Injection moulders keep asking us for a granulator that stands beside the press and turns sprues and rejected mouldings back into regrind. I'd like us to build one: sound-enclosed, on wheels, about 150 a year. It should swallow pieces up to 250 x 120 mm with 3 mm walls, do 120 kg an hour, and give chips under 12 mm. The regrind has to leave by itself into the customer's 100 mm conveying pipe. For power there's one 400 V three-phase socket, 32 A, and nothing else.

It gets pushed from press to press, so it must fit a 1.4 m gangway and a 2.0 m high doorway, be no longer than 1.6 m, and weigh no more than 800 kg. Keep it under 85 dB(A) where the operator feeds it. They change colour several times a week, so one person must be able to open it, clean it right through to the knives and close it again without a crane. Safety isn't negotiable. The knives must be at least 850 mm from the feed opening (ISO 13857), and nobody may get at them before they've stopped turning.

I'm aiming for a works cost of about 12,000 euros. We're a sheet-metal and machining shop. At this number there's no money for press tools, and two fitters have to put the whole thing together with ordinary lifting gear.

# The design

**1. What one 32 A socket can cut**

An 11 kW motor draws 22 A and the blower 1.4 A, 23.4 A in all. A 15 kW motor would need about 30 A and leave nothing over. So it is 11 kW, started in star and delta: 11,000 / 152.9 rad/s = 72 N·m at 1,460 rpm.

Belts from a 160 to a 400 pulley turn the rotor at 584 rpm. The cutting circle is 260, so the knives run at 8 m/s. With 4% belt loss the rotor has 173 N·m, or 1.3 kN at the edge.

**2. A 3 mm wall without a hammer blow**

Parallel knives would shear a 250 mm wide wall at once. At an assumed 35 N/mm² that is 250 x 3 x 35 = 26 kN. I slant the two fixed knives by 2 degrees, so the cut runs along the edge: 3² / (2 tan 2°) x 35 = 4.5 kN.

The motor's peak of 2.5 times rated torque gives only 3.3 kN, so the cut needs stored energy. The large pulley is therefore a cast-iron flywheel. Its rim, about 19 kg at 0.18 m radius, stores ½ x 19 x (0.18 x 61)² = 1.1 kJ. One cut takes 4.5 kN x 8.7 mm = 39 J.

Three rotor knives and two fixed ones give six cuts a turn. All are 300 x 75 x 16, of hardened D2. A straight slanted edge can't follow a cylinder exactly: the gap is 0.17 in the middle and 0.1 wider at the ends.

The screen has 347 holes of 10 mm and wraps 129 degrees, 5 mm outside the cutting circle.

**3. A long chute under a 2 m doorway**

The chute is about 1,265 mm long from mouth to knives. Stood upright, it would reach 740 + 1,398 = 2,138 mm and miss the doorway. Cut down to 850 mm it would fit, but chips would fly straight up out of a level mouth.

I tilt cutter, hopper and chute together by 45 degrees. The top comes to 1,762 mm and scrap slides in from the rear. Two slit rubber curtains, 463 mm apart, hold back chips and noise; one still hangs closed while the other is pushed open.

**4. Opening it without a crane**

A lift-off hopper would be simplest, but hopper and chute weigh an estimated 89 kg. So the hopper hinges back 40 degrees on an 18 mm shaft. A captive spring strut of about 10 N/mm balances it part way, and a catch holds it fully open.

The screen sits in a box that swings down 75 degrees once the bin is out. Four hooks hold hopper and box to the front beam. Each has an M16 screw midway between hook and heel. At 50 N·m it pulls 50 / (0.2 x 0.016) = 15.6 kN, so each hook holds with half of that. Three turns free it.

**5. A guard that makes you wait**

A solenoid lock with a standstill monitor is the usual answer, but it adds bought parts and wiring. The cost aim speaks for a long M10 x 0.75 screw through the door's cleat. Its first 4 turns open the limit switch. About 45 more are needed before the door is free, and its knurled head takes no power tool.

A proximity switch senses the same screw for the second channel of the safety relay. Door and hopper also have coded switches, and the hopper a limit switch. Emergency stops sit on the panel and under the mouth.

But turns of a screw don't prove that the knives stand, and safety goes before cost. So before release a solenoid lock that frees the door only with the rotor at rest must take the place of the screw and its two switches. The model still has the screw and both switches, and not yet the lock. To be worked out are where the lock sits and how it holds the door down, its supply and wiring, and a place for the standstill monitor: both rails in the control box have only about 15 mm free at each end. The lock must also hold without current, so it has to be settled how the door is freed when the isolator is off.

**6. Getting the regrind out**

Chips fall into a bin with a sloping trough. A 0.55 kW blower at the left draws them through a 100 mm pipe. Its 290 impeller runs at 42 m/s at the tips, for about ½ x 1.2 x 42² = 1.1 kPa. The outlet pipe is 100 outside, as I take the customer's to be, and is joined to it by a hose or a clamp sleeve. A grille with 28 mm mesh sits more than 140 mm from the impeller; ISO 13857 asks 120.

**7. Quiet walls on a stiff base**

Covers, hatch and door are 2 mm sheet with 20 mm foam. Hopper and chute have double side walls with foam between. Inner walls of 3 mm part the middle bay from the belts at the left and the control box at the right.

A folded 6 mm deck lies on 50 x 50 x 3 tube, and two 15 mm stands carry the cutter. By the usual rule three castors must carry it all, 800 / 3 = 267 kg each, so I take 300 kg castors: braked at the rear, swivelling in front. On a twisted floor a diagonal pair can carry nearly all for a moment, up to 690 / 2 = 345 kg each, which is over their rating. Before release their maker must confirm that they bear it, or 400 kg castors must take their place.

**Making**

- Sheet and plate: laser-cut and folded, with no press tools. Edges that hands meet are brushed.
- Frame and door tubes: sawn stock, welded.
- End walls (S355, 28 thick) and knife beams (C45): milled. Their dowel holes are reamed together, so each set stays together.
- Rotor: stars and discs welded to the shaft. Knife seats are milled after welding, then it is balanced.
- Flywheel, motor pulley and bearing housings: sand-cast and turned, as a pattern is affordable at 150 a year.
- Hooks, hook screws and lock pins: 42CrMo4, hardened and tempered.
- Bought: motors, 22212 bearings, four SPA belts, taper bushes, castors, switchgear, seals, fasteners.

**Assembly**

1. Weld and paint the base; bolt on the castors.
2. Close end walls and beams round the finished rotor. Fit bearings, fixed knives, screen box and locks.
3. Lower this unit between the stands and shim the 1.5 mm play on each side. Add the motor.
4. Build the strut in a press, then pin on the hopper and slide on the chute.
5. Fit inner walls, pulleys, belts, blower, bin and control box.
6. Fit covers, hood, hatch and door. Wire and test.

**Check against the brief**

- Pieces 250 x 120: they pass the mouth, which is 294 wide and 147 clear below its lintel; how well the rotor bites them is to be tested.
- 3 mm walls: to be tested; the force rests on an assumed shear strength.
- 120 kg/h: to be tested; I estimate 150 to 200.
- Chips under 12 mm: holes are 10, but slivers can pass end on. To be tested.
- Discharge into a 100 mm pipe: the outlet fits if the customer's is 100 outside, which is to be asked; conveying is to be tested.
- 32 A socket: met at full load, 23.4 A; the start in star draws more for a moment and is to be tested.
- Gangway, doorway, length: met, closed for moving: 1,256 of 1,400 wide plus a loop of cable, 1,762 of 2,000 high, 1,453 of 1,600 long over the door's handle.
- 800 kg: met by estimate, 613 to 690 kg dry; to be weighed.
- 85 dB(A): to be tested.
- One person, no crane: to be tested. I expect about 140 N to lift the door and 80 N at the screen box; the push on the hopper, away from its balance, is still to be worked out.
- 850 mm reach: met, about 1,265.
- Knives stopped before access: missed with the hand screw; the lock is to be tested on a rotor running down. Run-down is an estimated 30 s, and quick hands may free the door sooner. Screen and hooked hopper still cover the knives then, but nothing measures standstill.
- Two fitters with lifting gear: to be tested; the cutter unit has threads for eye bolts.
- 12,000 euros: not costed; the parts list has to be priced before release. The lack of press tools and the standard bushes and bearings serve it; the lock's parts and wiring add to the bill.

Still open: the mouth's lower lip is 1.62 m above the floor, high for heavy pieces. The buyer has yet to say how heavy they get, and whether a step is wanted there.

A weak spot I accept: the rear knife must be set on the bench. The interlock's limit switch must keep a plastic plunger, because a metal one would hold the proximity switch on. That risk stays until the screw goes, as it must before release.

design.py (build123d, millimetres) builds the pieces and their assembly, and ends with product, the parts list, where each made piece names the folder of its shop programs. Its other words: bodies: what moves as one, the first standing still; joins: how the copies of a body hold; joints: a tree, each at 0 in the pose drawn; stops: copies that meet at the end of a range; loops: pins that close a linkage; couples: gears, screws, belts and cables; followers: pushed along until they touch; rolls: how it runs on the floor; springs: their two ends; cables: drawn only; order: each copy with the way it comes from, and how far; show: about six seconds of the product at work; along: threaded on before the wire is fixed; limbs: a latch, tab or flap that bends as part of its piece; yearly: how many are made in a year; spec: the ratings, loads, sizes and flows of such a product; drives: what moves each axis; tools: tool points with their payload; tolerances: datums, sizes and fits that matter, by piece. Part 1 of 7:

FILE: design.py
"""Mobile sound-enclosed plastics granulator: 300 cutting width, 260 cutting circle, 11 kW."""
from math import acos, asin, atan2, copysign, cos, degrees, hypot, pi, radians, sin, sqrt, tan

from build123d import *


# ---------------------------------------------------------------- features and patterns
UP, DOWN, LEFT, RIGHT, FRONT, BACK = (0, 0, 1), (0, 0, -1), (-1, 0, 0), (1, 0, 0), (0, -1, 0), (0, 1, 0)
SIDES = (-1, 1)
BOTH_HANDS = [Rot(0, 0, turn) for turn in (180, 0)]  # for a piece that is drawn on the right
CUT = Mode.SUBTRACT
CLEAR = {4: 4.5, 5: 5.5, 6: 6.6, 8: 9, 10: 11, 12: 13.5, 16: 17.5}  # ISO 273 clearance holes
SINK = {8: 15, 16: 26}  # DIN 974 counterbores
PITCH = {4: 0.7, 5: 0.8, 6: 1, 8: 1.25, 10: 1.5, 12: 1.75, 16: 2, 20: 2.5}  # ISO 261 coarse threads
WELD_NUT = {4: (3.5, 9, 0.65), 5: (4, 10, 0.7), 6: (5, 11, 0.75), 8: (6.5, 14, 0.9), 10: (8, 17, 1.15)}  # DIN 929: height, across flats, length of the pilot
NUT_HOLE = {4: 6, 5: 7, 6: 8, 8: 10.5, 10: 12.5}  # DIN 929: holes for the pilots


def at(x, y, z, way=UP):
    """A place on a face, its z axis pointing out of the work."""
    return Location(Plane((x, y, z), x_dir=Vector(BACK).cross(Vector(way)) if way[0] or way[2] else RIGHT, z_dir=way))


def within(frame, places):
    return [frame * place for place in places]


def raised(places, by):
    return [place * Pos(0, 0, by) for place in places]


def behind(places, grip):
    """The same places on the far face of the work."""
    return [place * Pos(0, 0, -grip) * Rot(180, 0, 0) for place in places]


def polar(r, angle, about=(0, 0)):
    return about[0] + r * cos(radians(angle)), about[1] + r * sin(radians(angle))


def bolt_circle(d, count, z, start=0):
    return [Pos(*polar(d / 2, start + 360 * k / count), z) for k in range(count)]


def outline(points):
    """A sketch through corners (u, v) or (u, v, radius)."""
    with BuildSketch(mode=Mode.PRIVATE) as sketch:
        Polygon(*[p[:2] for p in points], align=None)
        for u, v, radius in (p for p in points if len(p) == 3):
            fillet(sketch.vertices().sort_by_distance((u, v, 0))[0], radius)
    return sketch.sketch


def oblong(u0, u1, v0, v1, radius=0):
    return outline([(*p, radius) if radius else p for p in ((u0, v0), (u1, v0), (u1, v1), (u0, v1))])


def disc(d, centre=(0, 0), bore=0):
    with BuildSketch(mode=Mode.PRIVATE) as sketch:
        with Locations(centre):
            Circle(d / 2)
            if bore:
                Circle(bore / 2, mode=CUT)
    return sketch.sketch


def slots(centres, length, width, angle=0):
    with BuildSketch(mode=Mode.PRIVATE) as sketch:
        with Locations(*centres):
            SlotOverall(length, width, rotation=angle)
    return sketch.sketch


def folded(points, t, radius=None):
    """The section of bent sheet: the points run along one face, and the metal lies to their left."""
    radius = radius or t
    ways = [(Vector(b) - Vector(a)).normalized() for a, b in zip(points, points[1:])]
    near, far = [], []
    for point, a, b in zip(points, ways[:1] + ways, ways + ways[-1:]):
        other = Vector(point) + Vector(UP).cross(a + b) * (t / (1 + a.dot(b)))
        turn = a.cross(b).Z
        radii = ((), ()) if abs(turn) < 1e-6 else ((radius + t,), (radius,))[::1 if turn > 0 else -1]
        near.append((*point, *radii[0]))
        far.append((other.X, other.Y, *radii[1]))
    return outline(near + far[::-1])


def rolled(radius, t, start, end, centre=(0, 0)):
    """The section of rolled sheet, by its inside radius and the angles of its ends."""
    with BuildSketch(mode=Mode.PRIVATE) as sketch:
        with BuildLine():
            inner, outer = (ThreePointArc(*[polar(r, a, centre) for a in (start, (start + end) / 2, end)]) for r in (radius, radius + t))
            Line(inner @ 0, outer @ 0)
            Line(inner @ 1, outer @ 1)
        make_face()
    return sketch.sketch


def extrude_x(sketch, x0, x1, mode=Mode.ADD):
    """A sketch in (y, z), from x0 to x1."""
    extrude(Plane.YZ.offset(x0) * sketch, x1 - x0, dir=RIGHT, mode=mode)


def extrude_y(sketch, y0, y1, mode=Mode.ADD):
    """A sketch in (x, z), from y0 to y1."""
    extrude(Plane.XZ.offset(-y0) * sketch, y1 - y0, dir=BACK, mode=mode)


def extrude_z(sketch, z0, z1, mode=Mode.ADD):
    """A sketch in (x, y), from z0 to z1."""
    extrude(Plane.XY.offset(z0) * sketch, z1 - z0, dir=UP, mode=mode)


def block(x0, x1, y0, y1, z0, z1, mode=Mode.ADD):
    with Locations(((x0 + x1) / 2, (y0 + y1) / 2, (z0 + z1) / 2)):
        Box(abs(x1 - x0), abs(y1 - y0), abs(z1 - z0), mode=mode)


def revolve_z(points, mode=Mode.ADD):
    """A half section in (r, z), turned about z."""
    revolve(Plane.XZ * outline(points), Axis.Z, mode=mode)


def drill(places, d, depth, pointed=False):
    with Locations(*places):
        Cylinder(d / 2, depth, align=(Align.CENTER, Align.CENTER, Align.MAX), mode=CUT)
        if pointed:
            with Locations((0, 0, -depth)):
                Cone(0, d / 2, 0.3 * d, align=(Align.CENTER, Align.CENTER, Align.MAX), mode=CUT)


def hexagon(across):
    return outline([polar(across / sqrt(3), 60 * k) for k in range(6)])


# ---------------------------------------------------------------- cabinet
HALF, DEPTH, TOP, SKIRT = 450, 920, 1010, 130  # half width, depth, upper and lower edge of the covers
BAY = 240  # half width of the bay between the covers
SHEET, WALL, PLATE, FOAM = 2, 3, 5, 20  # thicknesses
EDGE_BREAK = 0.3  # sheet blanks and open tube ends are brushed; the edge break is drawn on the pieces that a hand meets
UNDER, DECK_THICK, DECK_HALF, DECK_RIM = 135, 6, HALF - SHEET, 175
DECK = UNDER + DECK_THICK
TUBE, TUBE_WALL = 50, 3
SILL_X, SILL = (-300, 195), Pos(0, SHEET + TUBE / 2, UNDER - TUBE / 2)
RUNNER_X, RUNNER_LENGTH, REAR_TUBE_LENGTH = SILL_X[1] - TUBE / 2, 710, 750
BRACKET_X, BRACKET_HALF, BRACKET_TOP, BRACKET_THICK = 343, 93, 235, 8
COVER_SCREW_HALF, COVER_SCREW_Z, RIM_SCREW_Z = 81, 218, 153
RIM_SCREW_Y = {1: (40, 242, 444), -1: (24, 520, 700, 880)}
STAY_Z, STAY_END, STAY_TOP, STAY_TOP_X, TOP_LINING_Y = (955, 996), 37, 48, 422, 50  # the stay's web, and the reach of its flanges
WALL_FOOT, WALL_SCREW_X, WALL_SCREW_Y = 28, BAY + 18, (110, 460, 850)
HATCH_Y, HATCH_Z, HATCH_HALF, HATCH_SCREW_X, RAIL, RAIL_THICK = 578, 618, BAY - 2, 100, 25, 16  # the motor's terminal box swings in under the rail
HATCH_LUG, COVER_LUG_Y = (30, 12, 25), 30  # the same lugs, under the left cover's top, tie the left wall to it
HOOD_X, HOOD_DEPTH, HOOD_Z, HOOD_CHAMFER = -738, 480, (120, 497), 120
HOOD_POST, HOOD_POST_X, HOOD_RAIL, HOOD_RAIL_X = 12, -497, 12, 2 * DECK_THICK - DECK_HALF
HOOD_FLOOR_Y = (SHEET + HOOD_POST, HOOD_DEPTH - SHEET - HOOD_POST)
HOOD_SCREW_X, HOOD_SCREW_Z = -467, (170, 305, 440)
# The motor's fan draws air through hatch and deck, and blows it along its ribs, through its collar into the belt bay and out at the rear of the left cover.
VENT, VENT_PITCH = (70, 8), (82, 20)
COVER_FOLD = [(BAY, 0), (HALF, 0), (HALF, DEPTH), (BAY, DEPTH)]
DECK_FOLD = [(-DECK_HALF, DECK_RIM), (-DECK_HALF, UNDER), (DECK_HALF, UNDER), (DECK_HALF, DECK_RIM)]
WALL_FOLD = [(BAY, TOP - SHEET), (BAY, DECK), (BAY + WALL_FOOT, DECK)]
HATCH_FOLD = [(DEPTH + 0.5, SKIRT), (DEPTH + 0.5, HATCH_Z), (HATCH_Y, HATCH_Z)]
APRON_Z = 545
APRON_LIP = HATCH_Z - SHEET - RAIL_THICK
APRON_FOLD = [(HATCH_Y + 10, APRON_LIP), (HATCH_Y - 10, APRON_LIP), (535, APRON_Z), (440, APRON_Z)]
HOOD_FOLD = [(-HALF, HOOD_Z[1]), (HOOD_X + HOOD_CHAMFER, HOOD_Z[1]), (HOOD_X, HOOD_Z[1] - HOOD_CHAMFER), (HOOD_X, HOOD_Z[0])]

# ---------------------------------------------------------------- castors
REAR_WHEEL, FRONT_WHEEL, TREAD, TRAIL, CASTOR_PLATE, SWIVEL_HEAD = 125, 100, 40, 38, 4, (-20, -14)
PAD_THICK, PAD_HALF, PAD_X = 10, 70, (-110, 28)  # tapped plates spread each castor's load to the tubes
FRONT_CASTOR_X, FRONT_CASTOR_Y, FRONT_CASTOR_Z, OUTRIGGER_X = 345, 205, UNDER - PAD_THICK, (SILL_X[1], 415)
REAR_CASTORS = [Pos(side * 408, 785, UNDER) for side in SIDES]
FRONT_CASTORS = [Pos(side * FRONT_CASTOR_X, FRONT_CASTOR_Y, FRONT_CASTOR_Z) for side in SIDES]
OUTRIGGERS = [Pos(0, FRONT_CASTOR_Y, FRONT_CASTOR_Z) * turn for turn in BOTH_HANDS]
FIXED_HOLES, SWIVEL_HOLES = ([at(side * x / 2, end * y / 2, -CASTOR_PLATE, DOWN) for side in SIDES for end in SIDES] for x, y in ((38, 108), (80, 60)))
PEDAL_REACH, PEDAL_Z = 185, -32  # the rear castors' brake pedals stand out behind the cabinet, where it is fed
REAR_AXLE = at(0, 0, REAR_WHEEL / 2 - UNDER, RIGHT)
FRONT_AXLE = at(0, TRAIL, FRONT_WHEEL / 2 - FRONT_CASTOR_Z, RIGHT)

# ---------------------------------------------------------------- door and its interlock
DOOR_HALF, DOOR_Z, DOOR_RETURN, DOOR_EDGE, DOOR_NOTCH = 219, 144, 240, 20, (168, 172)
DOOR_PIVOT, DOOR_ROD, KNUCKLE_D = (230, 8), 14, 20
DOOR_SEAM, SEAM_STRIP, DOOR_STOP, DOOR_STOP_Z = 6, 10, 10, (840, 1005)  # the gap on each side of the door's top; a strip narrows the right one
KNUCKLE_BORE, ROD_PIN, ROD_PIN_LENGTH, LUG_PIN_Z = 14.5, 5, 36, (10, 30)
LUG_R = KNUCKLE_D / 2 - 0.5
LOWER_KNUCKLE_Z, UPPER_KNUCKLE_Z, LOWER_LUG = (166, 238), (905, 995), 40
DOOR_LIFT, DOOR_SWING = 25, 108
DOOR_TUBE, JAMB, LIGHT_WALL, DOOR_FRAME_Z = 20, 30, 2, (180, 985)  # square tubes frame the door, and stiffen the wall beside it
DOOR_FRAME_HALF, DOOR_BACK = DOOR_HALF - WALL - DOOR_TUBE, SHEET + DOOR_TUBE
DOOR_FOLD = [(DOOR_RETURN, TOP - DOOR_EDGE), (DOOR_RETURN, TOP), (0, TOP), (0, DOOR_Z)]
HANDLE_LENGTH, HANDLE_PITCH, HANDLE_HEIGHT = 196, 176, 35
DOOR_HANDLE = at(-93, 0, 905, FRONT)
CATCH_THICK, CATCH_SCREW_Z, CATCH_SINK, CATCH_NOTCH_X, CATCH_NOTCH = 20, 149, 8, (210, 234), 10
# The screw's fine thread is the run-down delay: it cuts the power within 4 turns, and frees the door 45 turns later.
INTERLOCK_X, INTERLOCK_Z, INTERLOCK_LENGTH, INTERLOCK_PITCH, INTERLOCK_TURNS = 251, 100, 60, 0.75, 62
INTERLOCK_HEAD = (30, 10)
INTERLOCK_NECK = (8.8, 0, 4)  # diameter, from and to under the head
CLEAT_R, CLEAT_HOLE, CLEAT_LAP = 20, 12, 10  # with the door lifted, the cleat still reaches so far below the screw's axis
CLEAT_Z = INTERLOCK_Z - CLEAT_LAP - DOOR_LIFT
CLEAT_HEIGHT = UNDER - DOOR_LIFT - CLEAT_Z
CATCH_POCKET, CATCH_POCKET_Z = 2 * CLEAT_R + 2, UNDER + 2  # room for the lifted cleat
# As the door is let down, two latches on its free edge drop over keepers on the jamb; the interlock screw then keeps it down.
DOOR_KEEPER, LATCH_ROOT, LATCH_BITE, LATCH_PLAY, LATCH_X = (22, 10, 24), 6, 18, 0.5, 5
DOOR_KEEPERS = [Pos(JAMB - BAY, DOOR_BACK + LATCH_ROOT, z) for z in (230, 900)]
SWITCH_HALF, SWITCH_STROKE = 15, 3  # EN 50047 limit switch
SWITCH_HOLES = [at(SWITCH_HALF, y, -28, RIGHT) for y in (-10, 10)]
INTERLOCK_TIP, SWITCH_PAD_HALF = INTERLOCK_LENGTH - CATCH_THICK, 20
DOOR_SWITCH = Location(Plane((INTERLOCK_X, INTERLOCK_TIP, INTERLOCK_Z), x_dir=DOWN, z_dir=FRONT))
# A proximity switch senses the screw's tip for the second channel, so that the run-down delay outlasts a stuck limit switch.
# The limit switch's plunger follows the screw into the sensing field, and so is of plastic.
PROXIMITY_D, PROXIMITY_LENGTH, PROXIMITY_GAP, PROXIMITY_NUT = 12, 50, 1.5, (4, 17)
SHIELD_X, SHIELD_Y, SHIELD_Z = INTERLOCK_X + SWITCH_PAD_HALF + WALL, (44, 120), 76  # a shield carries it, and covers the limit switch
PROXIMITY, PROXIMITY_HOLE = (at(x, INTERLOCK_TIP - 2, INTERLOCK_Z, RIGHT) for x in (INTERLOCK_X + 5 + PROXIMITY_GAP, SHIELD_X))
SENSOR, SENSOR_PAD, SENSOR_GAP, DOOR_SENSOR_X = (36, 26, 13), 8, 3, -191  # each guard's second switch, and its coded magnet
SENSOR_HOLES = [Pos(side * 11, 19, SENSOR[2]) for side in SIDES]
SENSOR_ENTRY = at(0, SENSOR[1], SENSOR[2] / 2, BACK)
DOOR_MAGNET = at(DOOR_SENSOR_X, SHEET + SENSOR_PAD, DOOR_Z + 3, BACK) * Rot(0, 0, 180)
DOOR_SENSOR = Pos(DOOR_SENSOR_X, SHEET + SENSOR_PAD + SENSOR[2] + SENSOR_GAP, DECK + SENSOR_PAD)

# ---------------------------------------------------------------- cutter unit
# Its frame: x along the rotor, v along the split toward the rear, w toward the hopper.
ROTOR_Y, ROTOR_Z, TILT = 310, 740, 45
CUTTER = Pos(0, ROTOR_Y, ROTOR_Z) * Rot(-TILT, 0, 0)


def upright(v, w):
    """(y, z) of a point in the cutter's frame."""
    return tuple((CUTTER * Pos(0, v, w)).position)[1:]


CUT_R, KNIFE_GAP, SHEAR = 130, 0.17, 2  # the fixed knives slant, so that each cut runs along the edge; the gap is 0.1 wider at their ends
KNIFE_LENGTH, KNIFE_WIDTH, KNIFE_THICK, KNIFE_SLOT, KNIFE_SLOT_SIZE = 300, 75, 16, 42, (23, 17)
RAKE, ROTOR_WEDGE, FIXED_WEDGE = 8, 55, 75
# Knife and clamp screws are of class 10.9 and tightened to 220 Nm; the knives' washers have 300 HV.
KNIFE_SCREW_X, CLAMP_SCREW_X, ADJUSTER_X, ADJUSTER_LENGTH = (-110, 0, 110), (-95, 0, 95), 128, 30
PRESET_LENGTH, PRESET_DEPTH = 20, 22  # two screws in the rear knife's back are set and locked on the bench, and butt on its beam's lip
FIXED_SLOT = 30  # so near the edge, the key for the rear clamp screws passes the open hopper
ROTOR_SLOTS, FIXED_SLOTS = ([(x, y + 2) for x in row] for row, y in ((KNIFE_SCREW_X, KNIFE_SLOT), (CLAMP_SCREW_X, FIXED_SLOT)))  # they let a reground knife move up
EDGE_V, EDGE_W = polar(CUT_R, 90 + RAKE)
STAR_R, STAR_THICK, STAR_FLOOR, STAR_ROOT, STAR_THREAD, STAR_SPOT, STAR_SPOT_DEPTH = 122, 50, 42, 5, 24, 20, 40
STAR_SEAT, STAR_POCKET = EDGE_V - KNIFE_THICK, EDGE_V + 6
STAR_FLANK = 68  # low enough for a socket of 33 on the knife's screws
STAR_RELIEF, STAR_RELIEF_D = (STAR_SEAT, STAR_FLOOR + 9), 20  # rounds the root of each arm
DISC_D, DISC_THICK, DISC_SEAT_D, WELD_PLAY = 268, 8, 72, 0.1
RECESS_D, RECESS_DEPTH = DISC_D + 2, DISC_THICK + 2
BOLT_D, BOLT_R, BOLT_STEPS, BOLT_STROKE, BOLT_SOCKET = 14, 112, 12, 13, (15, 6)  # a bolt locks the rotor by its disc for work on the knives
BOLT_GUIDE, BOLT_GUIDE_HOLE, BOLT_GUIDE_Y, BOLT_FLAG, BOLT_FLAG_R = (10, 40), 10.5, 26, 10, 180
BOLT_RING, BOLT_RING_Z, BOLT_GROOVE = (11, 1.5), -3, (11.5, 2)  # an O-ring keeps it where it is put
LEAD_IN, LEAD_IN_ANGLE, LEAD_IN_ROUND = 1.5, 20, 0.3  # ISO 3601-2: the ring enters its bore through a cone with rounded edges
BOLT_MOUTH = [(BOLT_D / 2 + LEAD_IN * tan(radians(LEAD_IN_ANGLE)), 0, LEAD_IN_ROUND), (BOLT_D / 2, -LEAD_IN, LEAD_IN_ROUND)]
CHAMBER, END_WALL = 151, 28  # half width between the end walls, and their thickness
OUTSIDE = CHAMBER + END_WALL
HOUSING_V, SPLIT_W, BEAM_W, FOOT_W, HUMP_R, HUMP_RELIEF, BEAM_LIP = 225, 40, -58, -165, 150, 13, 15
SEAT_PLAY = 0.5  # beside their hinges, hopper and screen box stand clear, so that the hooks seat them at the front
FIXED_EDGE_V = sqrt((CUT_R + KNIFE_GAP) ** 2 - (KNIFE_THICK / 2) ** 2)
FIXED_YAW = SHEAR * KNIFE_THICK / 2 / FIXED_EDGE_V  # as set for the same gap at both ends
BEAM_SCREW_V, BEAM_SCREW_W, BEAM_SCREW_SINK = (160, 196), -30, 17
# The empty housing is screwed up on a mandrel; its dowel holes are drilled and reamed from outside through wall and beam together, and the set is marked.
BEAM_DOWEL_V, BEAM_DOWEL_W, DOWEL_D, DOWEL_LENGTH = (143, 213), -45, 10, 30  # two in each end keep a beam from twisting under a blow
BEAM_SLOPE, CLAMP_SLOPE = [(124, BEAM_W), (140, -2)], [(136, 2), (143, SPLIT_W - SEAT_PLAY)]  # their faces toward the rotor
EYE_BOLT_V, HOPPER_SWITCH_V = 207, 180
STAND_THICK, STAND_Y, STAND_SCREW_V, STAND_SCREW_W = 15, (326, 470), (-70, 70, 195), -140
STAND_SHIM = 1.5  # the cutter unit goes in with this play on each side; shims of 0.5 to 3, as the weldment turns out, take it up
STAND_X = OUTSIDE + STAND_SHIM
HINGE_D, HINGE_EAR, HINGE_GRIP = 18, 22, OUTSIDE + 0.2
PIN_CLIP, CLIP_PLAY = (12, 23, 1.3), 0.05  # DIN 6799: groove, outside, thickness
HOPPER_PIVOT, BOX_PIVOT, HOPPER_SWING, BOX_SWING = (255, SPLIT_W), (190, -85), 40, 75
SHAFT_D, SEAL_D, JOURNAL_D, PULLEY_SEAT_D, SHAFT_END = 75, 70, 60, 55, -390
BEARING_D, BEARING_RACE, BEARING_WIDTH, BEARING_NUT, NUT_PITCH = 110, 100, 28, 11, 2  # 22212 with a KM12 nut
TAB_WASHER, TAB_SLOT, TAB_SLOT_R = 1.5, 8, 27.6  # MB12: its thickness, and the width and floor of the slot for its tab
INNER_SEAL, OUTER_SEAL = (90, 4, 10), (72, 14, 8)  # DIN 3760: outside, place in the housing or cap, width
FLANGE_D, FLANGE_THICK, FLANGE_CIRCLE, BOSS_D, BOSS_LENGTH, CAP_THICK = 190, 16, 165, 140, 50, 10
BEARING_FLOAT = 2  # the right bearing floats so far each way; a ring locates the left one
BEARING_Z = FLANGE_THICK + BEARING_FLOAT
BEARING_PORT, BEARING_COVER_D, BEARING_COVER_BORE = FLANGE_D + 10, 240, BOSS_D + 6  # each housing comes out through its inner wall
BEARING_COVER_HOLES = bolt_circle(222, 3, SHEET, 60)
HOUSING_SPIGOT, SPIGOT_PLAY, HOUSING_THROAT, ABUTMENT_D, CAP_ROOM = 14, 0.15, SEAL_D + 2, 100, (92, 13)
WEEP_WIDTH, WEEP_DEPTH, NIPPLE_SPOT = 10, 2, 14
DISC_SHOULDER, BEARING_SHOULDER = CHAMBER + 0.5, OUTSIDE + BEARING_Z
BOLT_TIP = DISC_SHOULDER + DISC_THICK - BOLT_SOCKET[1] + BOLT_STROKE - OUTSIDE
SEAL_LAND, NUT_SEAT = DISC_SHOULDER + DISC_THICK + 2, BEARING_SHOULDER + BEARING_WIDTH
NUT_THREAD = (NUT_SEAT + 4.5, NUT_SEAT + TAB_WASHER + BEARING_NUT + 1.5)
TAB_SLOT_X, TAB_SLOT_LENGTH = NUT_THREAD[1] - 5, 28
FLANGE_HOLES, JACKING_HOLES = bolt_circle(FLANGE_CIRCLE, 6, FLANGE_THICK), bolt_circle(FLANGE_CIRCLE, 2, FLANGE_THICK, 30)
CAP_HOLES = bolt_circle(125, 4, CAP_THICK, 45)
NIPPLE = at(0, 2 - BOSS_D / 2, BEARING_Z + BEARING_WIDTH / 2, FRONT)
BEARING_SEATS = [at(side * OUTSIDE, 0, 0, (side, 0, 0)) for side in SIDES]
AXIAL = at(0, 0, 0, RIGHT)
ARMS = [Rot(120 * k, 0, 0) for k in range(3)]
ROTOR_KNIVES = [arm * Pos(0, STAR_SEAT, EDGE_W) * Rot(-90, 0, 0) for arm in ARMS]
STAR_HOLES = behind([knife * Pos(0, KNIFE_SLOT, 0) for knife in ROTOR_KNIVES], STAR_THREAD)  # spot-faced on the arms' backs
BEAMS = [Rot(0, 0, turn) for turn in (0, 180)]
KNIFE_SEAT = Rot(0, SHEAR, 0)
FIXED_KNIVES = [beam * KNIFE_SEAT * Rot(0, turn, 0) * Pos(0, FIXED_EDGE_V, -KNIFE_THICK / 2) * Rot(0, 0, FIXED_YAW) for beam, turn in zip(BEAMS, (0, 180))]
CLAMP_HOLES = [KNIFE_SEAT * Pos(x, FIXED_EDGE_V + FIXED_SLOT, 19) for x in CLAMP_SCREW_X]
ADJUSTER_HOLES = [KNIFE_SEAT * at(side * ADJUSTER_X, HOUSING_V, 0, BACK) for side in SIDES]
ROTOR_BOLT = Rot(360 / BOLT_STEPS, 0, 0) * at(OUTSIDE, 0, BOLT_R, RIGHT)
HOPPER_SENSOR_V = -185
HOPPER_MAGNET = at(OUTSIDE + 1, HOPPER_SENSOR_V, SPLIT_W, DOWN) * Rot(0, 0, 90)
HOPPER_SENSOR = at(OUTSIDE, HOPPER_SENSOR_V, SPLIT_W - SENSOR[2] - SENSOR_GAP, RIGHT) * Rot(0, 0, -90)

# ---------------------------------------------------------------- screen, locks and bin
SCREEN_R, SCREEN_THICK, SCREEN_WRAP, SCREEN_HOLE, SCREEN_PITCH, SCREEN_ROWS, SCREEN_COLUMNS = 135, 5, 129, 10, 16, 21, 17
SCREEN_HOLES = [((k - (SCREEN_COLUMNS - 1 - row % 2) / 2) * SCREEN_PITCH, (row - (SCREEN_ROWS - 1) / 2) * SCREEN_PITCH * sin(radians(60)))
                for row in range(SCREEN_ROWS) for k in range(SCREEN_COLUMNS - row % 2)]  # in the flat, from its middle
BAR, BAR_REACH, CATCH_BAR, CATCH_HALF = 12, 15, 10, 120  # seat bars, and the square bars that the hooks take
CHEEK, SKIRT_V, HEEL_R, BOX_BAR_V, BOX_GRIP = 10, 160, (40, 30), 128, (-208, -143)
BELLY_V, BELLY_W, BELLY_R = 60, -200, 100  # from skirt to skirt, each cheek is deepened under the screen's cradle
SCREEN_TOOTH, SCREEN_NOTCH = 20, (CHEEK + 1, 21)  # a tooth on each cheek keeps the screen from sliding round in its cradle
LOCK_X, LOCK_LUG, LOCK_BLOCK, LOCK_PIN, LOCK_OFFSET, LOCK_LUG_FRONT = 62, 30, 28, 16, 20, 15
LOCK_PIVOT = (-HOUSING_V - BAR_REACH, (SPLIT_W + BEAM_W) / 2)
HOOK_FOOT, HOOK_FACE = 34, (SPLIT_W - BEAM_W) / 2 + BAR + CATCH_BAR
HOOK_THROAT, HOOK_NIB, HOOK_ROOT = (-CATCH_BAR - 2.5, LOCK_OFFSET - LOCK_BLOCK / 2), 3, 2
# Each hook is a strap between the catch bar and its heel on the block. Its screw lies midway, seats on a ball, and so is only pulled.
HOOK_HEEL, HOOK_LIP, HOOK_LIP_PLAY = (42, 48), (55, 4), 0.5  # the heel's land; the corner of the lip that keeps the hook from turning
HOOK_SCREW_D, HOOK_TURNS, HOOK_SWING = 16, 3, 42  # at 50 Nm the screw pulls with 16 kN, and the hook with 8
HOOK_LIFT, HOOK_SCREW_LENGTH, HOOK_SCREW_HEAD, HOOK_SCREW_HOLE = HOOK_TURNS * PITCH[HOOK_SCREW_D], 85, (28, 16), CLEAR[HOOK_SCREW_D]
HOOK_BALL_R, HOOK_SINK, HOOK_SCREW_THREAD, HOOK_SCREW_TIP = 15, 24, (42, 70), 13
HOOK_SOCKET = (12, 8, 12.2, 10)  # across flats and depth, its pilot's diameter and depth
HOOK_HOLE, HOOK_THREAD = at(0, LOCK_OFFSET, HOOK_FOOT, DOWN), 40
KEEPER_D, KEEPER_REACH = 3, HOOK_SCREW_THREAD[1] + 3  # a pin in the hook lies in a neck beyond the screw's thread, where it bears no load
KEEPER = at(-LOCK_BLOCK / 2, LOCK_OFFSET + HOOK_SCREW_TIP / 2, KEEPER_REACH - LOCK_BLOCK / 2, RIGHT)
HOOK_NECK = (HOOK_SCREW_TIP - KEEPER_D - 0.2, HOOK_SCREW_THREAD[1], KEEPER_REACH + KEEPER_D / 2 + HOOK_LIFT)
HOOK_SPRING_D, HOOK_SPRING_WIRE, HOOK_SPRING_COILS, HOOK_SPRING_FREE, HOOK_SPRING_LENGTH = 22, 2, 4, 34, HOOK_FOOT - LOCK_BLOCK / 2
WAVE_WASHER, WAVE_GAP = (30, 17, 0.5), 0.7  # DIN 137, drawn flat: its waves are squeezed in this gap, and keep each hook where it is swung
LOCK_GRIP = LOCK_LUG / 2 + WAVE_GAP + LOCK_BLOCK
LOCK_LUGS = [Pos(side * LOCK_X, *LOCK_PIVOT) * Rot(0, 0, 180) for side in SIDES]
LOCK_LUG_HOLES = [at(0, LOCK_LUG_FRONT, w, BACK) for w in (-34, 34)]  # screws of class 10.9, at 120 Nm
CLAMPS = [Pos(side * (LOCK_X + way * (LOCK_GRIP - LOCK_BLOCK / 2)), *LOCK_PIVOT) * turn
          for way, turn in ((1, Rot(0, 0, 180)), (-1, Rot(180, 0, 0))) for side in SIDES]  # two for the hopper, two for the screen box
BIN_HALF, BIN_KNEE = 154, 430
BIN_FRONT, BIN_REAR = upright(-175, FOOT_W - 2), upright(185, FOOT_W - 2)
BIN_HANDLE = at(0, BIN_FRONT[0] - SHEET, 270, FRONT)  # low, so that the bin slides before it tips
GUIDE, GUIDE_LENGTH = 15, 280

# ---------------------------------------------------------------- hopper and chute, in the cutter's frame
HOPPER_HALF, HOPPER_V, FRONT_KNEE, REAR_KNEE = 205, 215, 548, 672
CHUTE_V, SEAM_W, COLLAR_W, MOUTH_W = (-43, 167), 720, 1270, 1395
INNER_HALF, CHUTE_HALF = HOPPER_HALF - SHEET, HOPPER_HALF + 0.5  # the chute slides over the tongues with play
SEAT_W, THROAT_V, BACK_PLATE, BACK_PLATE_W = SPLIT_W + BAR, 146, 6, 300
SADDLE_R, SADDLE_WIDTH, LINER_PLAY = HUMP_R + 2, INNER_HALF - CHAMBER - WALL, 0.8
SADDLE_SEAL = (20, 3)
SADDLE_FOOT = degrees(asin(SEAT_W / SADDLE_R))
GRIP, GRIP_D = (-262, 462), 22
FRONT_BOLT = at(0, -HOPPER_V, 175, FRONT)
STRIP_WIDTH, STRIP_THICK, STRIP_LENGTH, TONGUE = 20, 4, 340, 8
STRIP_PITCH = 150
STRIP_X = INNER_HALF - STRIP_WIDTH / 2
STRIP_HOLES = [Pos(0, k * STRIP_PITCH, 0) for k in (-1, 0, 1)]
FRONT_STRIPS = [at(side * STRIP_X, SHEET - HOPPER_V, 255, FRONT) for side in SIDES]
REAR_STRIPS = [at(side * STRIP_X, HOPPER_V - SHEET, 485, BACK) for side in SIDES]
LID_STRIPS = [at(side * (CHUTE_HALF - SHEET - STRIP_WIDTH / 2), CHUTE_V[0] + SHEET, 1015, FRONT) for side in SIDES]
CHUTE_SCREW, TONGUE_SCREW = (95, 740), (62, 661)
FRONT_SKIN_FOLD = [(CHUTE_V[0], SEAM_W), (-HOPPER_V, FRONT_KNEE), (-HOPPER_V, SEAT_W)]
REAR_SKIN_FOLD = [(HOPPER_V, BACK_PLATE_W), (HOPPER_V, REAR_KNEE), (CHUTE_V[1], SEAM_W)]
FRONT_LINER_FOLD = [(-THROAT_V, SEAT_W), (-THROAT_V, 546), (CHUTE_V[0] + SHEET, 651), (CHUTE_V[0] + SHEET, SEAM_W - 5)]
REAR_LINER_LINE = [(CHUTE_V[1] - SHEET, SEAM_W - 5), (THROAT_V, SEAT_W + 0.1)]
LINER_LEAN, BACKING_HEIGHT = degrees(atan2(*[top - foot for top, foot in zip(*REAR_LINER_LINE)])), 160
BACKING = Pos(0, THROAT_V, SEAT_W) * Rot(-LINER_LEAN, 0, 0) * Pos(0, WALL, (WALL + BAR) * tan(radians(LINER_LEAN)))
TROUGH_FOLD = [(CHUTE_HALF, CHUTE_V[0] + SHEET), (CHUTE_HALF, CHUTE_V[1]), (-CHUTE_HALF, CHUTE_V[1]), (-CHUTE_HALF, CHUTE_V[0] + SHEET)]
COLLAR_PLAY = 0.5
COLLAR_HALF = (CHUTE_HALF + SHEET + 1, (CHUTE_V[1] - CHUTE_V[0]) / 2 + SHEET + COLLAR_PLAY)
COLLAR_AXIS = Pos(0, sum(CHUTE_V) / 2 - COLLAR_PLAY, 0)  # its screws draw the collar against the trough
COLLAR_FOLD = [(COLLAR_HALF[0], SHEET - COLLAR_HALF[1]), COLLAR_HALF, (-COLLAR_HALF[0], COLLAR_HALF[1])]
CURTAIN, CURTAIN_DROP, CURTAIN_BAR, LINTEL_V, LINTEL_TAB, CURTAIN_SCREW_Y = 3, 250, 6, -14, 30, 18
INNER_CURTAIN_W = 932  # a second curtain stops flying chips while the first is pushed open
CURTAIN_PLANES = [CUTTER * Pos(0, LINTEL_V, w) * Rot(-TILT, 0, 0) for w in (MOUTH_W, INNER_CURTAIN_W)]  # each hangs plumb from a tab to the chute's floor
HANGER_SCREW = at(131, CHUTE_V[0], 975, FRONT)
CURTAIN_HOLES = [Pos(x, CURTAIN_SCREW_Y, 0) for x in (-120, -40, 40, 120)]
# An emergency stop sits under the mouth; its cable runs down inside the left double wall.
STATION_HALF, STATION_HEIGHT, STATION_FLOOR, STATION_PAD, STATION_BUSH = 34, 53, 5, 8, (16, 12)
STATION = at(-166, CHUTE_V[1] + STATION_PAD, COLLAR_W - 45, BACK)
STATION_HOLES, STATION_ENTRY = [Pos(side * 24, side * 27, STATION_FLOOR) for side in SIDES], Pos(-18, 0)

# ---------------------------------------------------------------- spring strut that carries the hopper
STRUT_X, STRUT_EYE, STRUT_NECK, STRUT_COLLAR, STRUT_SEAT, STRUT_LUG = 210, 18, 32, 32, 40, 15
# Unhooked, the hopper rises off its switches by its weight and floats half open; pushed on to its stop bar, it is held there by a catch.
STRUT_FOOT, STRUT_HEAD, STRUT_ROD, STRUT_TUBE, STRUT_TUBE_LENGTH = (805, 322), (245, 240), 16, 38, 228
STRUT_FLANGE, STRUT_SPIGOT, STRUT_SOCKET = 6, 12, 35
STRUT_GUIDE = (STRUT_ROD + 1, 10, 20)  # the rod slides and rocks in a short land of the lower seat: its bore and length, and the relief on each side
STRUT_THREAD, STRUT_RELIEF = (16, 44), (13, 4)  # from and to beyond the foot; diameter and width
SPRING_BRACKET, SPRING_BRACKET_HALF, SPRING_BRACKET_R, SPRING_BRACKET_HOLE = 12, 25, 18, 33
SPRING_D, SPRING_WIRE, SPRING_COILS, SPRING_FREE = 56, 7.5, 28, 505  # oil-tempered wire EN 10270-2 FDSiCr, shot-peened
STRUT_SPAN = Vector(0, *upright(*STRUT_HEAD)) - Vector(0, *STRUT_FOOT)
STRUT = Location(Plane((STRUT_X, *STRUT_FOOT), x_dir=RIGHT, z_dir=STRUT_SPAN))
STRUT_TOP = STRUT * Pos(0, 0, STRUT_SPAN.length) * Rot(180, 0, 0)
SPRING_LENGTH = STRUT_SPAN.length - STRUT_SEAT
SHOULDER_D, SHOULDER_LENGTH = 16, 20
SHOULDER_SCREWS = {10: (8, 13, 16, 7, 5), 16: (12, 16, 24, 11, 8)}  # ISO 7379: thread and its length, head and its height, key
STRUT_LUG_X = STRUT_X - SHOULDER_LENGTH / 2 - STRUT_LUG
BRACKET_FACE, STRUT_WASHER = STRUT * Pos(0, 0, -STRUT_FLANGE), STRUT * at(0, 0, -STRUT_FLANGE - SPRING_BRACKET, DOWN)
SPRING_SEAT = [tuple((BRACKET_FACE * Pos(0, reach, 0)).position)[1:] for reach in (92, -56)]
SPRING_BRACKET_FOLD = [(SPRING_SEAT[0][0], DECK), *SPRING_SEAT, (SPRING_SEAT[1][0], DECK)]
STOP_BAR_D, STOP_BAR_W = 25, 405
PAWL_V, PAWL_THICK, PAWL_PAD, PAWL_PIVOT, PAWL_HOLE, PAWL_STOP, PAWL_SWING = 165, 6, (56, 15), (10, 8), 10.2, (20, -15.5), 16
PAWL = Pos(-HOPPER_HALF - PAWL_PAD[1], PAWL_V, STOP_BAR_W)

# ---------------------------------------------------------------- belt drive
FLYWHEEL_D, PULLEY_D, BELT_LENGTH, BELTS, BELT_PITCH = 400, 160, 2000, 4, 15  # SPA, datum sizes
GROOVE_WIDTH, GROOVE_OVER, GROOVE_UNDER, GROOVE_ANGLE = 11, 2.75, 11, 38
PULLEY_X, PULLEY_WIDTH, FLYWHEEL_WEB, FLYWHEEL_HUB, FLYWHEEL_RIM = -385, 65, 25, 150, 316
WEB_DRAFT, WEB_FILLET, SLING_HOLE = 8, 8, 25
SLING_HOLES = bolt_circle(260, 2, (PULLEY_WIDTH + FLYWHEEL_WEB) / 2)
BUSH_2517, BUSH_2012 = (85.7, 44.5, 82.6, 12.7, 25.4), (69.85, 31.8, 66.7, 11.11, 22.2)  # taper bushes: big end, length, screw circle, screw size and length
WHITWORTH = {12.7: (2.117, 13.5), 11.11: (1.814, 12)}  # BS 84, 1/2 and 7/16 inch: pitch, clearance hole
MOTOR_X, MOTOR_Z, MOTOR_RPM, MOTOR_WATTS = -310, 352, 1460, 11000
MOTOR_HEIGHT, MOTOR_D, MOTOR_LENGTH, MOTOR_SHAFT, MOTOR_FOOT = 160, 314, 490, (42, 110), 20  # IEC 160M
BELT_STRAIGHT = BELT_LENGTH - pi * (FLYWHEEL_D + PULLEY_D) / 2
CENTRES = (BELT_STRAIGHT + sqrt(BELT_STRAIGHT ** 2 - 2 * (FLYWHEEL_D - PULLEY_D) ** 2)) / 4
MOTOR_Y = ROTOR_Y + sqrt(CENTRES ** 2 - (ROTOR_Z - MOTOR_Z) ** 2)
MOTOR = Pos(MOTOR_X, MOTOR_Y, MOTOR_Z)
MOTOR_HOLES = [Pos(108 + along, side * 127, MOTOR_FOOT - MOTOR_HEIGHT) for along in (0, 210) for side in SIDES]  # IEC 160M feet
MOTOR_GLAND = at(235, -45, 200, RIGHT)
MOTOR_RIBS = (21, -10, 210)  # count, first angle and spread
MOTOR_OPENING, MOTOR_COLLAR = at(-BAY - WALL, MOTOR_Y, MOTOR_Z, LEFT), SHEET
SHROUD_D, SHROUD_END, SHROUD_SEAM = MOTOR_D + 8, -MOTOR_X - BAY, 0.2  # the collar's sleeve clears the motor's outline, and its grille the shaft's shoulder
MOTOR_COLLAR_HOLES = [Pos(up, side * along, MOTOR_COLLAR) for up, along in ((155, 150), (-120, 176)) for side in SIDES]
TAKE_UP = (-25, 20)  # the motor swings so far toward and from the rotor; each belt is set to 400 N, and then gives 10 under 35 N
MOUNT_THICK, MOUNT_X, MOUNT_Y, MOUNT_TUBE, MOUNT_BORE, MOUNT_BUSH = 12, -50, (532, 855), 32, 19, 20
MOUNT_HALF = OUTSIDE - MOUNT_THICK - 1
MOUNT_Z = MOTOR_Z - MOTOR_HEIGHT - MOUNT_THICK
MOUNT_PIVOT = (MOUNT_Y[0] - MOUNT_TUBE / 2, MOUNT_Z + MOUNT_THICK / 2)
TAIL, TAIL_HALF, TAIL_SLOT, STUD_LENGTH = (55, 75, 6), 130, 18, 210
BALL_WASHER = (40, 17, 10.4)  # DIN 6319: they seat the nuts on the tilted angle; ball and cup are one ring
STUDS = [Pos(MOUNT_X + side * (TAIL_HALF - 20), MOUNT_Y[1] + 35, DECK) for side in SIDES]  # a spanner passes between nut and angle
FLYWHEEL = at(PULLEY_X, 0, 0, RIGHT)
PULLEY = at(PULLEY_X, MOTOR_Y, MOTOR_Z, RIGHT)
GROOVES = [PULLEY_WIDTH / 2 + (k - (BELTS - 1) / 2) * BELT_PITCH for k in range(BELTS)]
BELT_PLANE = Location(Plane((PULLEY_X, ROTOR_Y, ROTOR_Z), x_dir=(0, MOTOR_Y - ROTOR_Y, MOTOR_Z - ROTOR_Z), z_dir=RIGHT))
ROTOR_KEY_X = PULLEY_X + 31
ROTOR_KEY, MOTOR_KEY, BLOWER_KEY = (16, 10, 63, 6), (12, 8, 80, 5), (5, 5, 20, 3)  # DIN 6885: width, height, length, depth in the shaft

# ---------------------------------------------------------------- blower, about its own axis
BLOWER_Y, BLOWER_Z, PIPE_D = 255, 309, 100
BLOWER = Pos(-DECK_HALF, BLOWER_Y, BLOWER_Z)
SCROLL_WIDTH, SCROLL_R, SCROLL_GROWTH, THROAT_Z = 60, 160, 18, 130
SCROLL_X, SCROLL_LAND, SCROLL_TONGUE = -PLATE - SCROLL_WIDTH, 3, 180 - degrees(asin(THROAT_Z / (SCROLL_R + SHEET)))
IMPELLER_D, BLADES, BLADE_WIDTH, BLADE_ROOT = 290, 10, 46, 55  # 42 m/s at the tips: about 1100 Pa, with 20 m/s in the pipe
BLOWER_LID_D, BLOWER_LID_CIRCLE = 322, 307
IMPELLER_Z, HUB_LENGTH, HUB_BORE, HUB_KEYWAY, BLOWER_SPIGOT = 14, 31, 14, 9.3, 70
OUTLET_Y, OUTLET_X, OUTLET_LEAN, OUTLET_TURN, OUTLET_RISE, OUTLET_TOP = -150, -44, 40, -17, 58, 622
THROAT = Pos(OUTLET_X, OUTLET_Y, THROAT_Z + WALL)
OUTLET_FOOT = THROAT * Rot(0, 0, OUTLET_TURN)
OUTLET_KNEE = OUTLET_FOOT * Pos(-OUTLET_RISE * tan(radians(OUTLET_LEAN)), 0, OUTLET_RISE)
OUTLET_GUARD = Pos(*tuple((BLOWER * OUTLET_KNEE).position)[:2], OUTLET_TOP - 25)
GUARD_MESH, GUARD_BAR = 28, 2  # ISO 13857: up to 30 square at 120 or more from the impeller
BLOWER_MOTOR = at(SCROLL_X - 2 * PLATE, 0, 0, RIGHT)
BLOWER_LID_HOLES = behind(bolt_circle(BLOWER_LID_CIRCLE, 6, 0), 0)
BLOWER_MOTOR_HOLES = bolt_circle(85, 4, PLATE, 45)  # IEC 71 B14
BLOWER_HOLES = [at(-PLATE, side * 160, 160 - BLOWER_Z, LEFT) for side in SIDES]
GUSSET_HALF, GUSSET_FLANGE, GUSSET_HOLE_Y, GUSSET_FOOT, GUSSET_HEAD = 135, 40, 24, (25, 160), (225, 285)  # two gussets on the deck hold its upper half
GUSSETS = [Pos(-DECK_HALF, BLOWER_Y + side * GUSSET_HALF - GUSSET_HOLE_Y, DECK) for side in SIDES]
GUSSET_HOLES, GUSSET_STUD = [Pos(x, GUSSET_HOLE_Y, PLATE) for x in (42, 145)], at(0, GUSSET_HOLE_Y, GUSSET_HEAD[1] - 22, RIGHT)
SPIGOT_END, SLEEVE_LENGTH, SLEEVE_RIM, SLEEVE_RING, RING_GROOVE = -180, 54, 10, 44, (PIPE_D + 9, 5)
SLEEVE_SLIDE = BAY - BIN_HALF - SHEET - SLEEVE_LENGTH
SLEEVE = at(-BIN_HALF - SHEET, BLOWER_Y, BLOWER_Z, LEFT)

# ---------------------------------------------------------------- control box: x toward the rear, y up, z out of its door
PANEL_X, PANEL_Y, PANEL_Z = 468, 704, 483
PANEL = Location(Plane((PANEL_X, PANEL_Y, PANEL_Z), x_dir=BACK, z_dir=RIGHT))
BOX_U, BOX_V, BOX_SHEET, BOX_RIM, PANEL_EDGE, TRIM = 180, 185, 1.5, 22, 15, 8
SPACER, GEAR_PLATE = 10, 2
BOX_BACK, BOX_FRONT = BAY + WALL + SPACER - PANEL_X, -PANEL_EDGE - 1
GASKET, GASKET_WIDTH = 6, 12  # a lip all round the box squeezes it by a third
LIP_U, LIP_V, LIP_Z = BOX_U - BOX_RIM, BOX_V - BOX_RIM, -BOX_SHEET - GASKET * 2 / 3
LIP_ROOT = LIP_U + 2 * BOX_SHEET
BOX_SIDE = [(BOX_U, BOX_BACK), (BOX_U, BOX_FRONT), (LIP_U + BOX_SHEET, BOX_FRONT), (LIP_U + BOX_SHEET, LIP_Z)]
BOX_FOLD = [(side * u, z) for side in SIDES for u, z in BOX_SIDE[::side]]
BOX_END_FOLD = [(-LIP_V - BOX_SHEET, LIP_Z), (-LIP_V - BOX_SHEET, BOX_FRONT), (-BOX_V, BOX_FRONT), (-BOX_V, BOX_BACK)]
OPENING_Y, OPENING_Z, OPENING_R = (PANEL_Y - BOX_U - 5, PANEL_Y + BOX_U + 14), PANEL_Z + BOX_V + 5, 8
ISOLATOR, BELL, PANEL_LOCK = Pos(-110, -108), Pos(-40, 8), Pos(-135, -6)
START, STOP = Pos(108, -82), Pos(92, -122)
PANEL_HOLE, PANEL_PIVOT, PANEL_SWING = 22.5, (BOX_U + 6, -12), 148
PANEL_HINGES = [Pos(PANEL_PIVOT[0], v, PANEL_PIVOT[1]) for v in (-125, 125)]
LEAF_U, LEAF_THICK, LEAF_LENGTH, LEAF_KNUCKLE, CAM_THICK, CAM_RAMP = BOX_U - PANEL_PIVOT[0], 3, 48, 20, 4, 2.5  # hinges and lock
BOX_LEAF_HOLES, DOOR_LEAF_HOLES = ([at(LEAF_U + LEAF_THICK, side * v, z, RIGHT) for v in (28, 42)] for side, z in zip(SIDES, (-13, 3)))
GEAR_Z = BOX_BACK + BOX_SHEET + SPACER + GEAR_PLATE
# The box hangs on four studs of the right wall, and the gear plate on four of the box
BOX_HOLES, GEAR_HOLES = ([Pos(u * half, v * 146, z) for u in SIDES for v in SIDES] for half, z in ((112, BOX_BACK + BOX_SHEET), (140, GEAR_Z)))

RAIL_LENGTH, RAIL_HEIGHT = 290, 7.5  # EN 60715 rail 35 x 7.5
RAILS = [Pos(0, v, GEAR_Z) for v in (95, -75)]
RAIL_HOLES = [Pos(side * 137, 0, 1) for side in SIDES]
LINE, DELTA, STAR = CONTACTORS = [(0, u, 45, 85, 92) for u in (-108, -61, -14)]  # rail, place on it, width, height, depth
OVERLOAD, TIMER, CONTROL_BREAKER, SAFETY = (0, 34, 45, 80, 95), (0, 71, 22.5, 80, 90), (0, 94, 18, 85, 70), (0, 117, 22.5, 96, 110)
BLOWER_BREAKER, TERMINALS, FUSES = (1, -108, 45, 90, 78), (1, -4, 160, 48, 60), (1, 104, 53, 80, 60)
ISOLATOR_BODY, CONTACT_BLOCK, BELL_LEADS, BELL_BUSH, BELL_STEM = (54, 70, 80), (30, 36, 48), BELL * Pos(0, 30), 14, 16
BOX_GLANDS, SMALL_BOX_GLANDS = ([at(u, -BOX_V, -110, FRONT) for u in row] for row in ((-65, 60), (-120, -22, 16, 115)))  # M25 and M16
SMALL_BOX_GLANDS += [at(u, -BOX_V, -145, FRONT) for u in (-3, 35)]
SUPPLY_GLAND = at(HALF, 760, 197, RIGHT)
GROMMET_Y, GROMMET_Z, GROMMET_D = 490, 330, 50  # in the right wall
WALL_GLAND = at(-BAY - WALL, 478, 270, LEFT)  # for the blower's cable
# Between two glands the feed stop's cable lies slack along the hopper's hinge
APRON_GLAND, HOPPER_GLAND = at(100, 505, APRON_Z - SHEET, DOWN), at(-186, HOPPER_V - SHEET + BACK_PLATE, 80, BACK)
MAINS_HOLE, SWITCH_CABLE_HOLE, DECK_GROMMET_D = Pos(218, 622, DECK), Pos(330, 490, DECK), 28  # cables pass the deck
MAINS_D, BLOWER_CABLE_D, SWITCH_CABLE_D, SENSOR_CABLE_D, CLIP_BAND, TOOTHED = 18, 10, 7, 5, 1, 0.7
BULKHEAD_Y = STAND_Y[1] - 20
# Cable clips: the screw at the origin, the cable along y
MAINS_CLIPS = [at(BAY, 605, z, LEFT) * Rot(0, 0, 90) for z in (260, 520)]
BLOWER_CLIPS = [at(side * 120, BULKHEAD_Y + PLATE, GROMMET_Z - 15, BACK) * Rot(0, 0, -90) for side in SIDES]
SWITCH_CLIPS = [*[at(BAY + WALL, 590, z, RIGHT) for z in (200, 240)], at(BAY, 400, 430, LEFT) * Rot(0, 0, 90),
                *[at(BAY - 8, y, z, DOWN) for y, z in ((370, UNDER), (FRONT_CASTOR_Y, FRONT_CASTOR_Z))]]
FLOOR_CLIPS = [Pos(-224, y, DECK) for y in (110, 300)]
BULKHEAD_CLIPS = [Pos(0, 0, -50) * clip for clip in BLOWER_CLIPS]
END_WALL_CLIPS = [CUTTER * at(OUTSIDE, side * 120, -75, RIGHT) for side in SIDES]
SENSOR_CLIPS = FLOOR_CLIPS + BULKHEAD_CLIPS + END_WALL_CLIPS
PLUG_LENGTH = 190
PLUG = at(-91, -247.5, 282, (115, -35, 150))

# ---------------------------------------------------------------- fastenings, in the machine's frame
# Screws and nuts that stay in place and have no lock nut or lock washer go in with medium thread locker.
CASTOR_SCREWS = [castor * hole for castors, holes in ((REAR_CASTORS, FIXED_HOLES), (FRONT_CASTORS, SWIVEL_HOLES)) for castor in castors for hole in holes]
COVER_BRACKETS = [Pos(side * BRACKET_X, y, 0) for y in (SHEET, DEPTH - SHEET - BRACKET_THICK) for side in SIDES]
STAY_SCREWS, COVER_TOP_SCREW = [at(255, 0, 972, FRONT), at(HALF, 20, 982, RIGHT)], Pos(400, 32, TOP)
*STAY_NUTS, COVER_TOP_NUT = behind([*STAY_SCREWS, COVER_TOP_SCREW], SHEET + PLATE)
COVER_SCREWS = [at(side * BRACKET_X + k * COVER_SCREW_HALF, y, COVER_SCREW_Z, way)
                for y, way in ((0, FRONT), (DEPTH, BACK)) for side in SIDES for k in SIDES]
FILLER_SCREWS = [at(HALF, y, RIM_SCREW_Z, RIGHT) for y in (545, 709, 873)]
RIM_SCREWS = [at(side * HALF, y, RIM_SCREW_Z, (side, 0, 0)) for side in SIDES for y in RIM_SCREW_Y[side]] + FILLER_SCREWS
HOOD_SCREWS = [at(HOOD_SCREW_X, y, z, way) for y, way in ((0, FRONT), (HOOD_DEPTH, BACK)) for z in HOOD_SCREW_Z]
WALL_SCREWS = [Pos(side * WALL_SCREW_X, y, DECK + WALL) for side in SIDES for y in WALL_SCREW_Y]
STOP_BAR = polar(HOPPER_PIVOT[0] - HOPPER_V - STOP_BAR_D / 2, TILT - HOPPER_SWING + 90, polar(STOP_BAR_W - SPLIT_W, TILT - HOPPER_SWING, upright(*HOPPER_PIVOT)))
HATCH_RAILS = [Pos(0, y, APRON_LIP + RAIL_THICK / 2) for y in (HATCH_Y + RAIL / 2, DEPTH - 5 - RAIL / 2)]
HATCH_LUGS = [Pos(side * HATCH_SCREW_X, HATCH_FOLD[0][0] - SHEET - HATCH_LUG[1], DECK) for side in SIDES]
TIE_SCREWS = [at(side * (BAY + WALL), *STOP_BAR, (side, 0, 0)) for side in SIDES]
HATCH_RAIL_SCREWS = [rail * at(side * (BAY + WALL), 0, 0, (side, 0, 0)) for rail in HATCH_RAILS for side in SIDES]
HATCH_LUG_HOLE = at(0, HATCH_LUG[1] + SHEET, HATCH_LUG[2] / 2, BACK)
HATCH_SCREWS = [Pos(side * HATCH_SCREW_X, HATCH_Y + RAIL / 2, HATCH_Z) for side in SIDES] + [place * HATCH_LUG_HOLE for place in HATCH_LUGS]
BEARING_COVERS = [Pos(0, ROTOR_Y, ROTOR_Z) * turn * at(BAY + WALL, 0, 0, RIGHT) for turn in BOTH_HANDS]
BEARING_COVER_SCREWS = [cover * hole for cover in BEARING_COVERS for hole in BEARING_COVER_HOLES]
BEARING_COVER_NUTS = behind(BEARING_COVER_SCREWS, SHEET + WALL)
CATCH_SCREWS = [at(BRACKET_X + k * COVER_SCREW_HALF, CATCH_SINK - CATCH_THICK, CATCH_SCREW_Z, FRONT) for k in SIDES]
COVER_LUGS = [Pos(-BAY - WALL - HATCH_LUG[1], y, TOP - SHEET - HATCH_LUG[2]) * Rot(0, 0, -90) for y in (COVER_LUG_Y, DEPTH - COVER_LUG_Y)]
COVER_LUG_SCREWS = raised([place * HATCH_LUG_HOLE for place in COVER_LUGS], WALL - SHEET)
DOOR_STILES = [Pos(side * (DOOR_FRAME_HALF + DOOR_TUBE / 2), SHEET + DOOR_TUBE / 2, sum(DOOR_FRAME_Z) / 2) * Rot(0, 90, 0) for side in SIDES]
DOOR_RAILS = [Pos(0, SHEET + DOOR_TUBE / 2, z - side * DOOR_TUBE / 2) for side, z in zip(SIDES, DOOR_FRAME_Z)]
HANDLE_HOLES = [at(side * HANDLE_PITCH / 2, 0, -SHEET, DOWN) for side in SIDES]
HANDLE_SCREWS = within(DOOR_HANDLE, HANDLE_HOLES) + within(BIN_HANDLE, HANDLE_HOLES)
ROD_PINS = [at(DOOR_PIVOT[0], DOOR_PIVOT[1] - front + ROD_PIN_LENGTH, z, FRONT)
            for front, z in (*[(LUG_R, LOWER_KNUCKLE_Z[1] + z) for z in LUG_PIN_Z], (CLEAT_R, CLEAT_Z + CLEAT_HEIGHT / 2))]
SHIELD_SCREWS = [at(SHIELD_X, y, UNDER - 10, RIGHT) for y in (80, 97)]
PROXIMITY_NUTS = [PROXIMITY_HOLE, *behind([PROXIMITY_HOLE], WALL)]
HOPPER_SWITCH = CUTTER * Pos(OUTSIDE + SWITCH_HALF, HOPPER_SWITCH_V, SPLIT_W)
SWITCH_SCREWS = within(DOOR_SWITCH, SWITCH_HOLES) + within(HOPPER_SWITCH, SWITCH_HOLES)
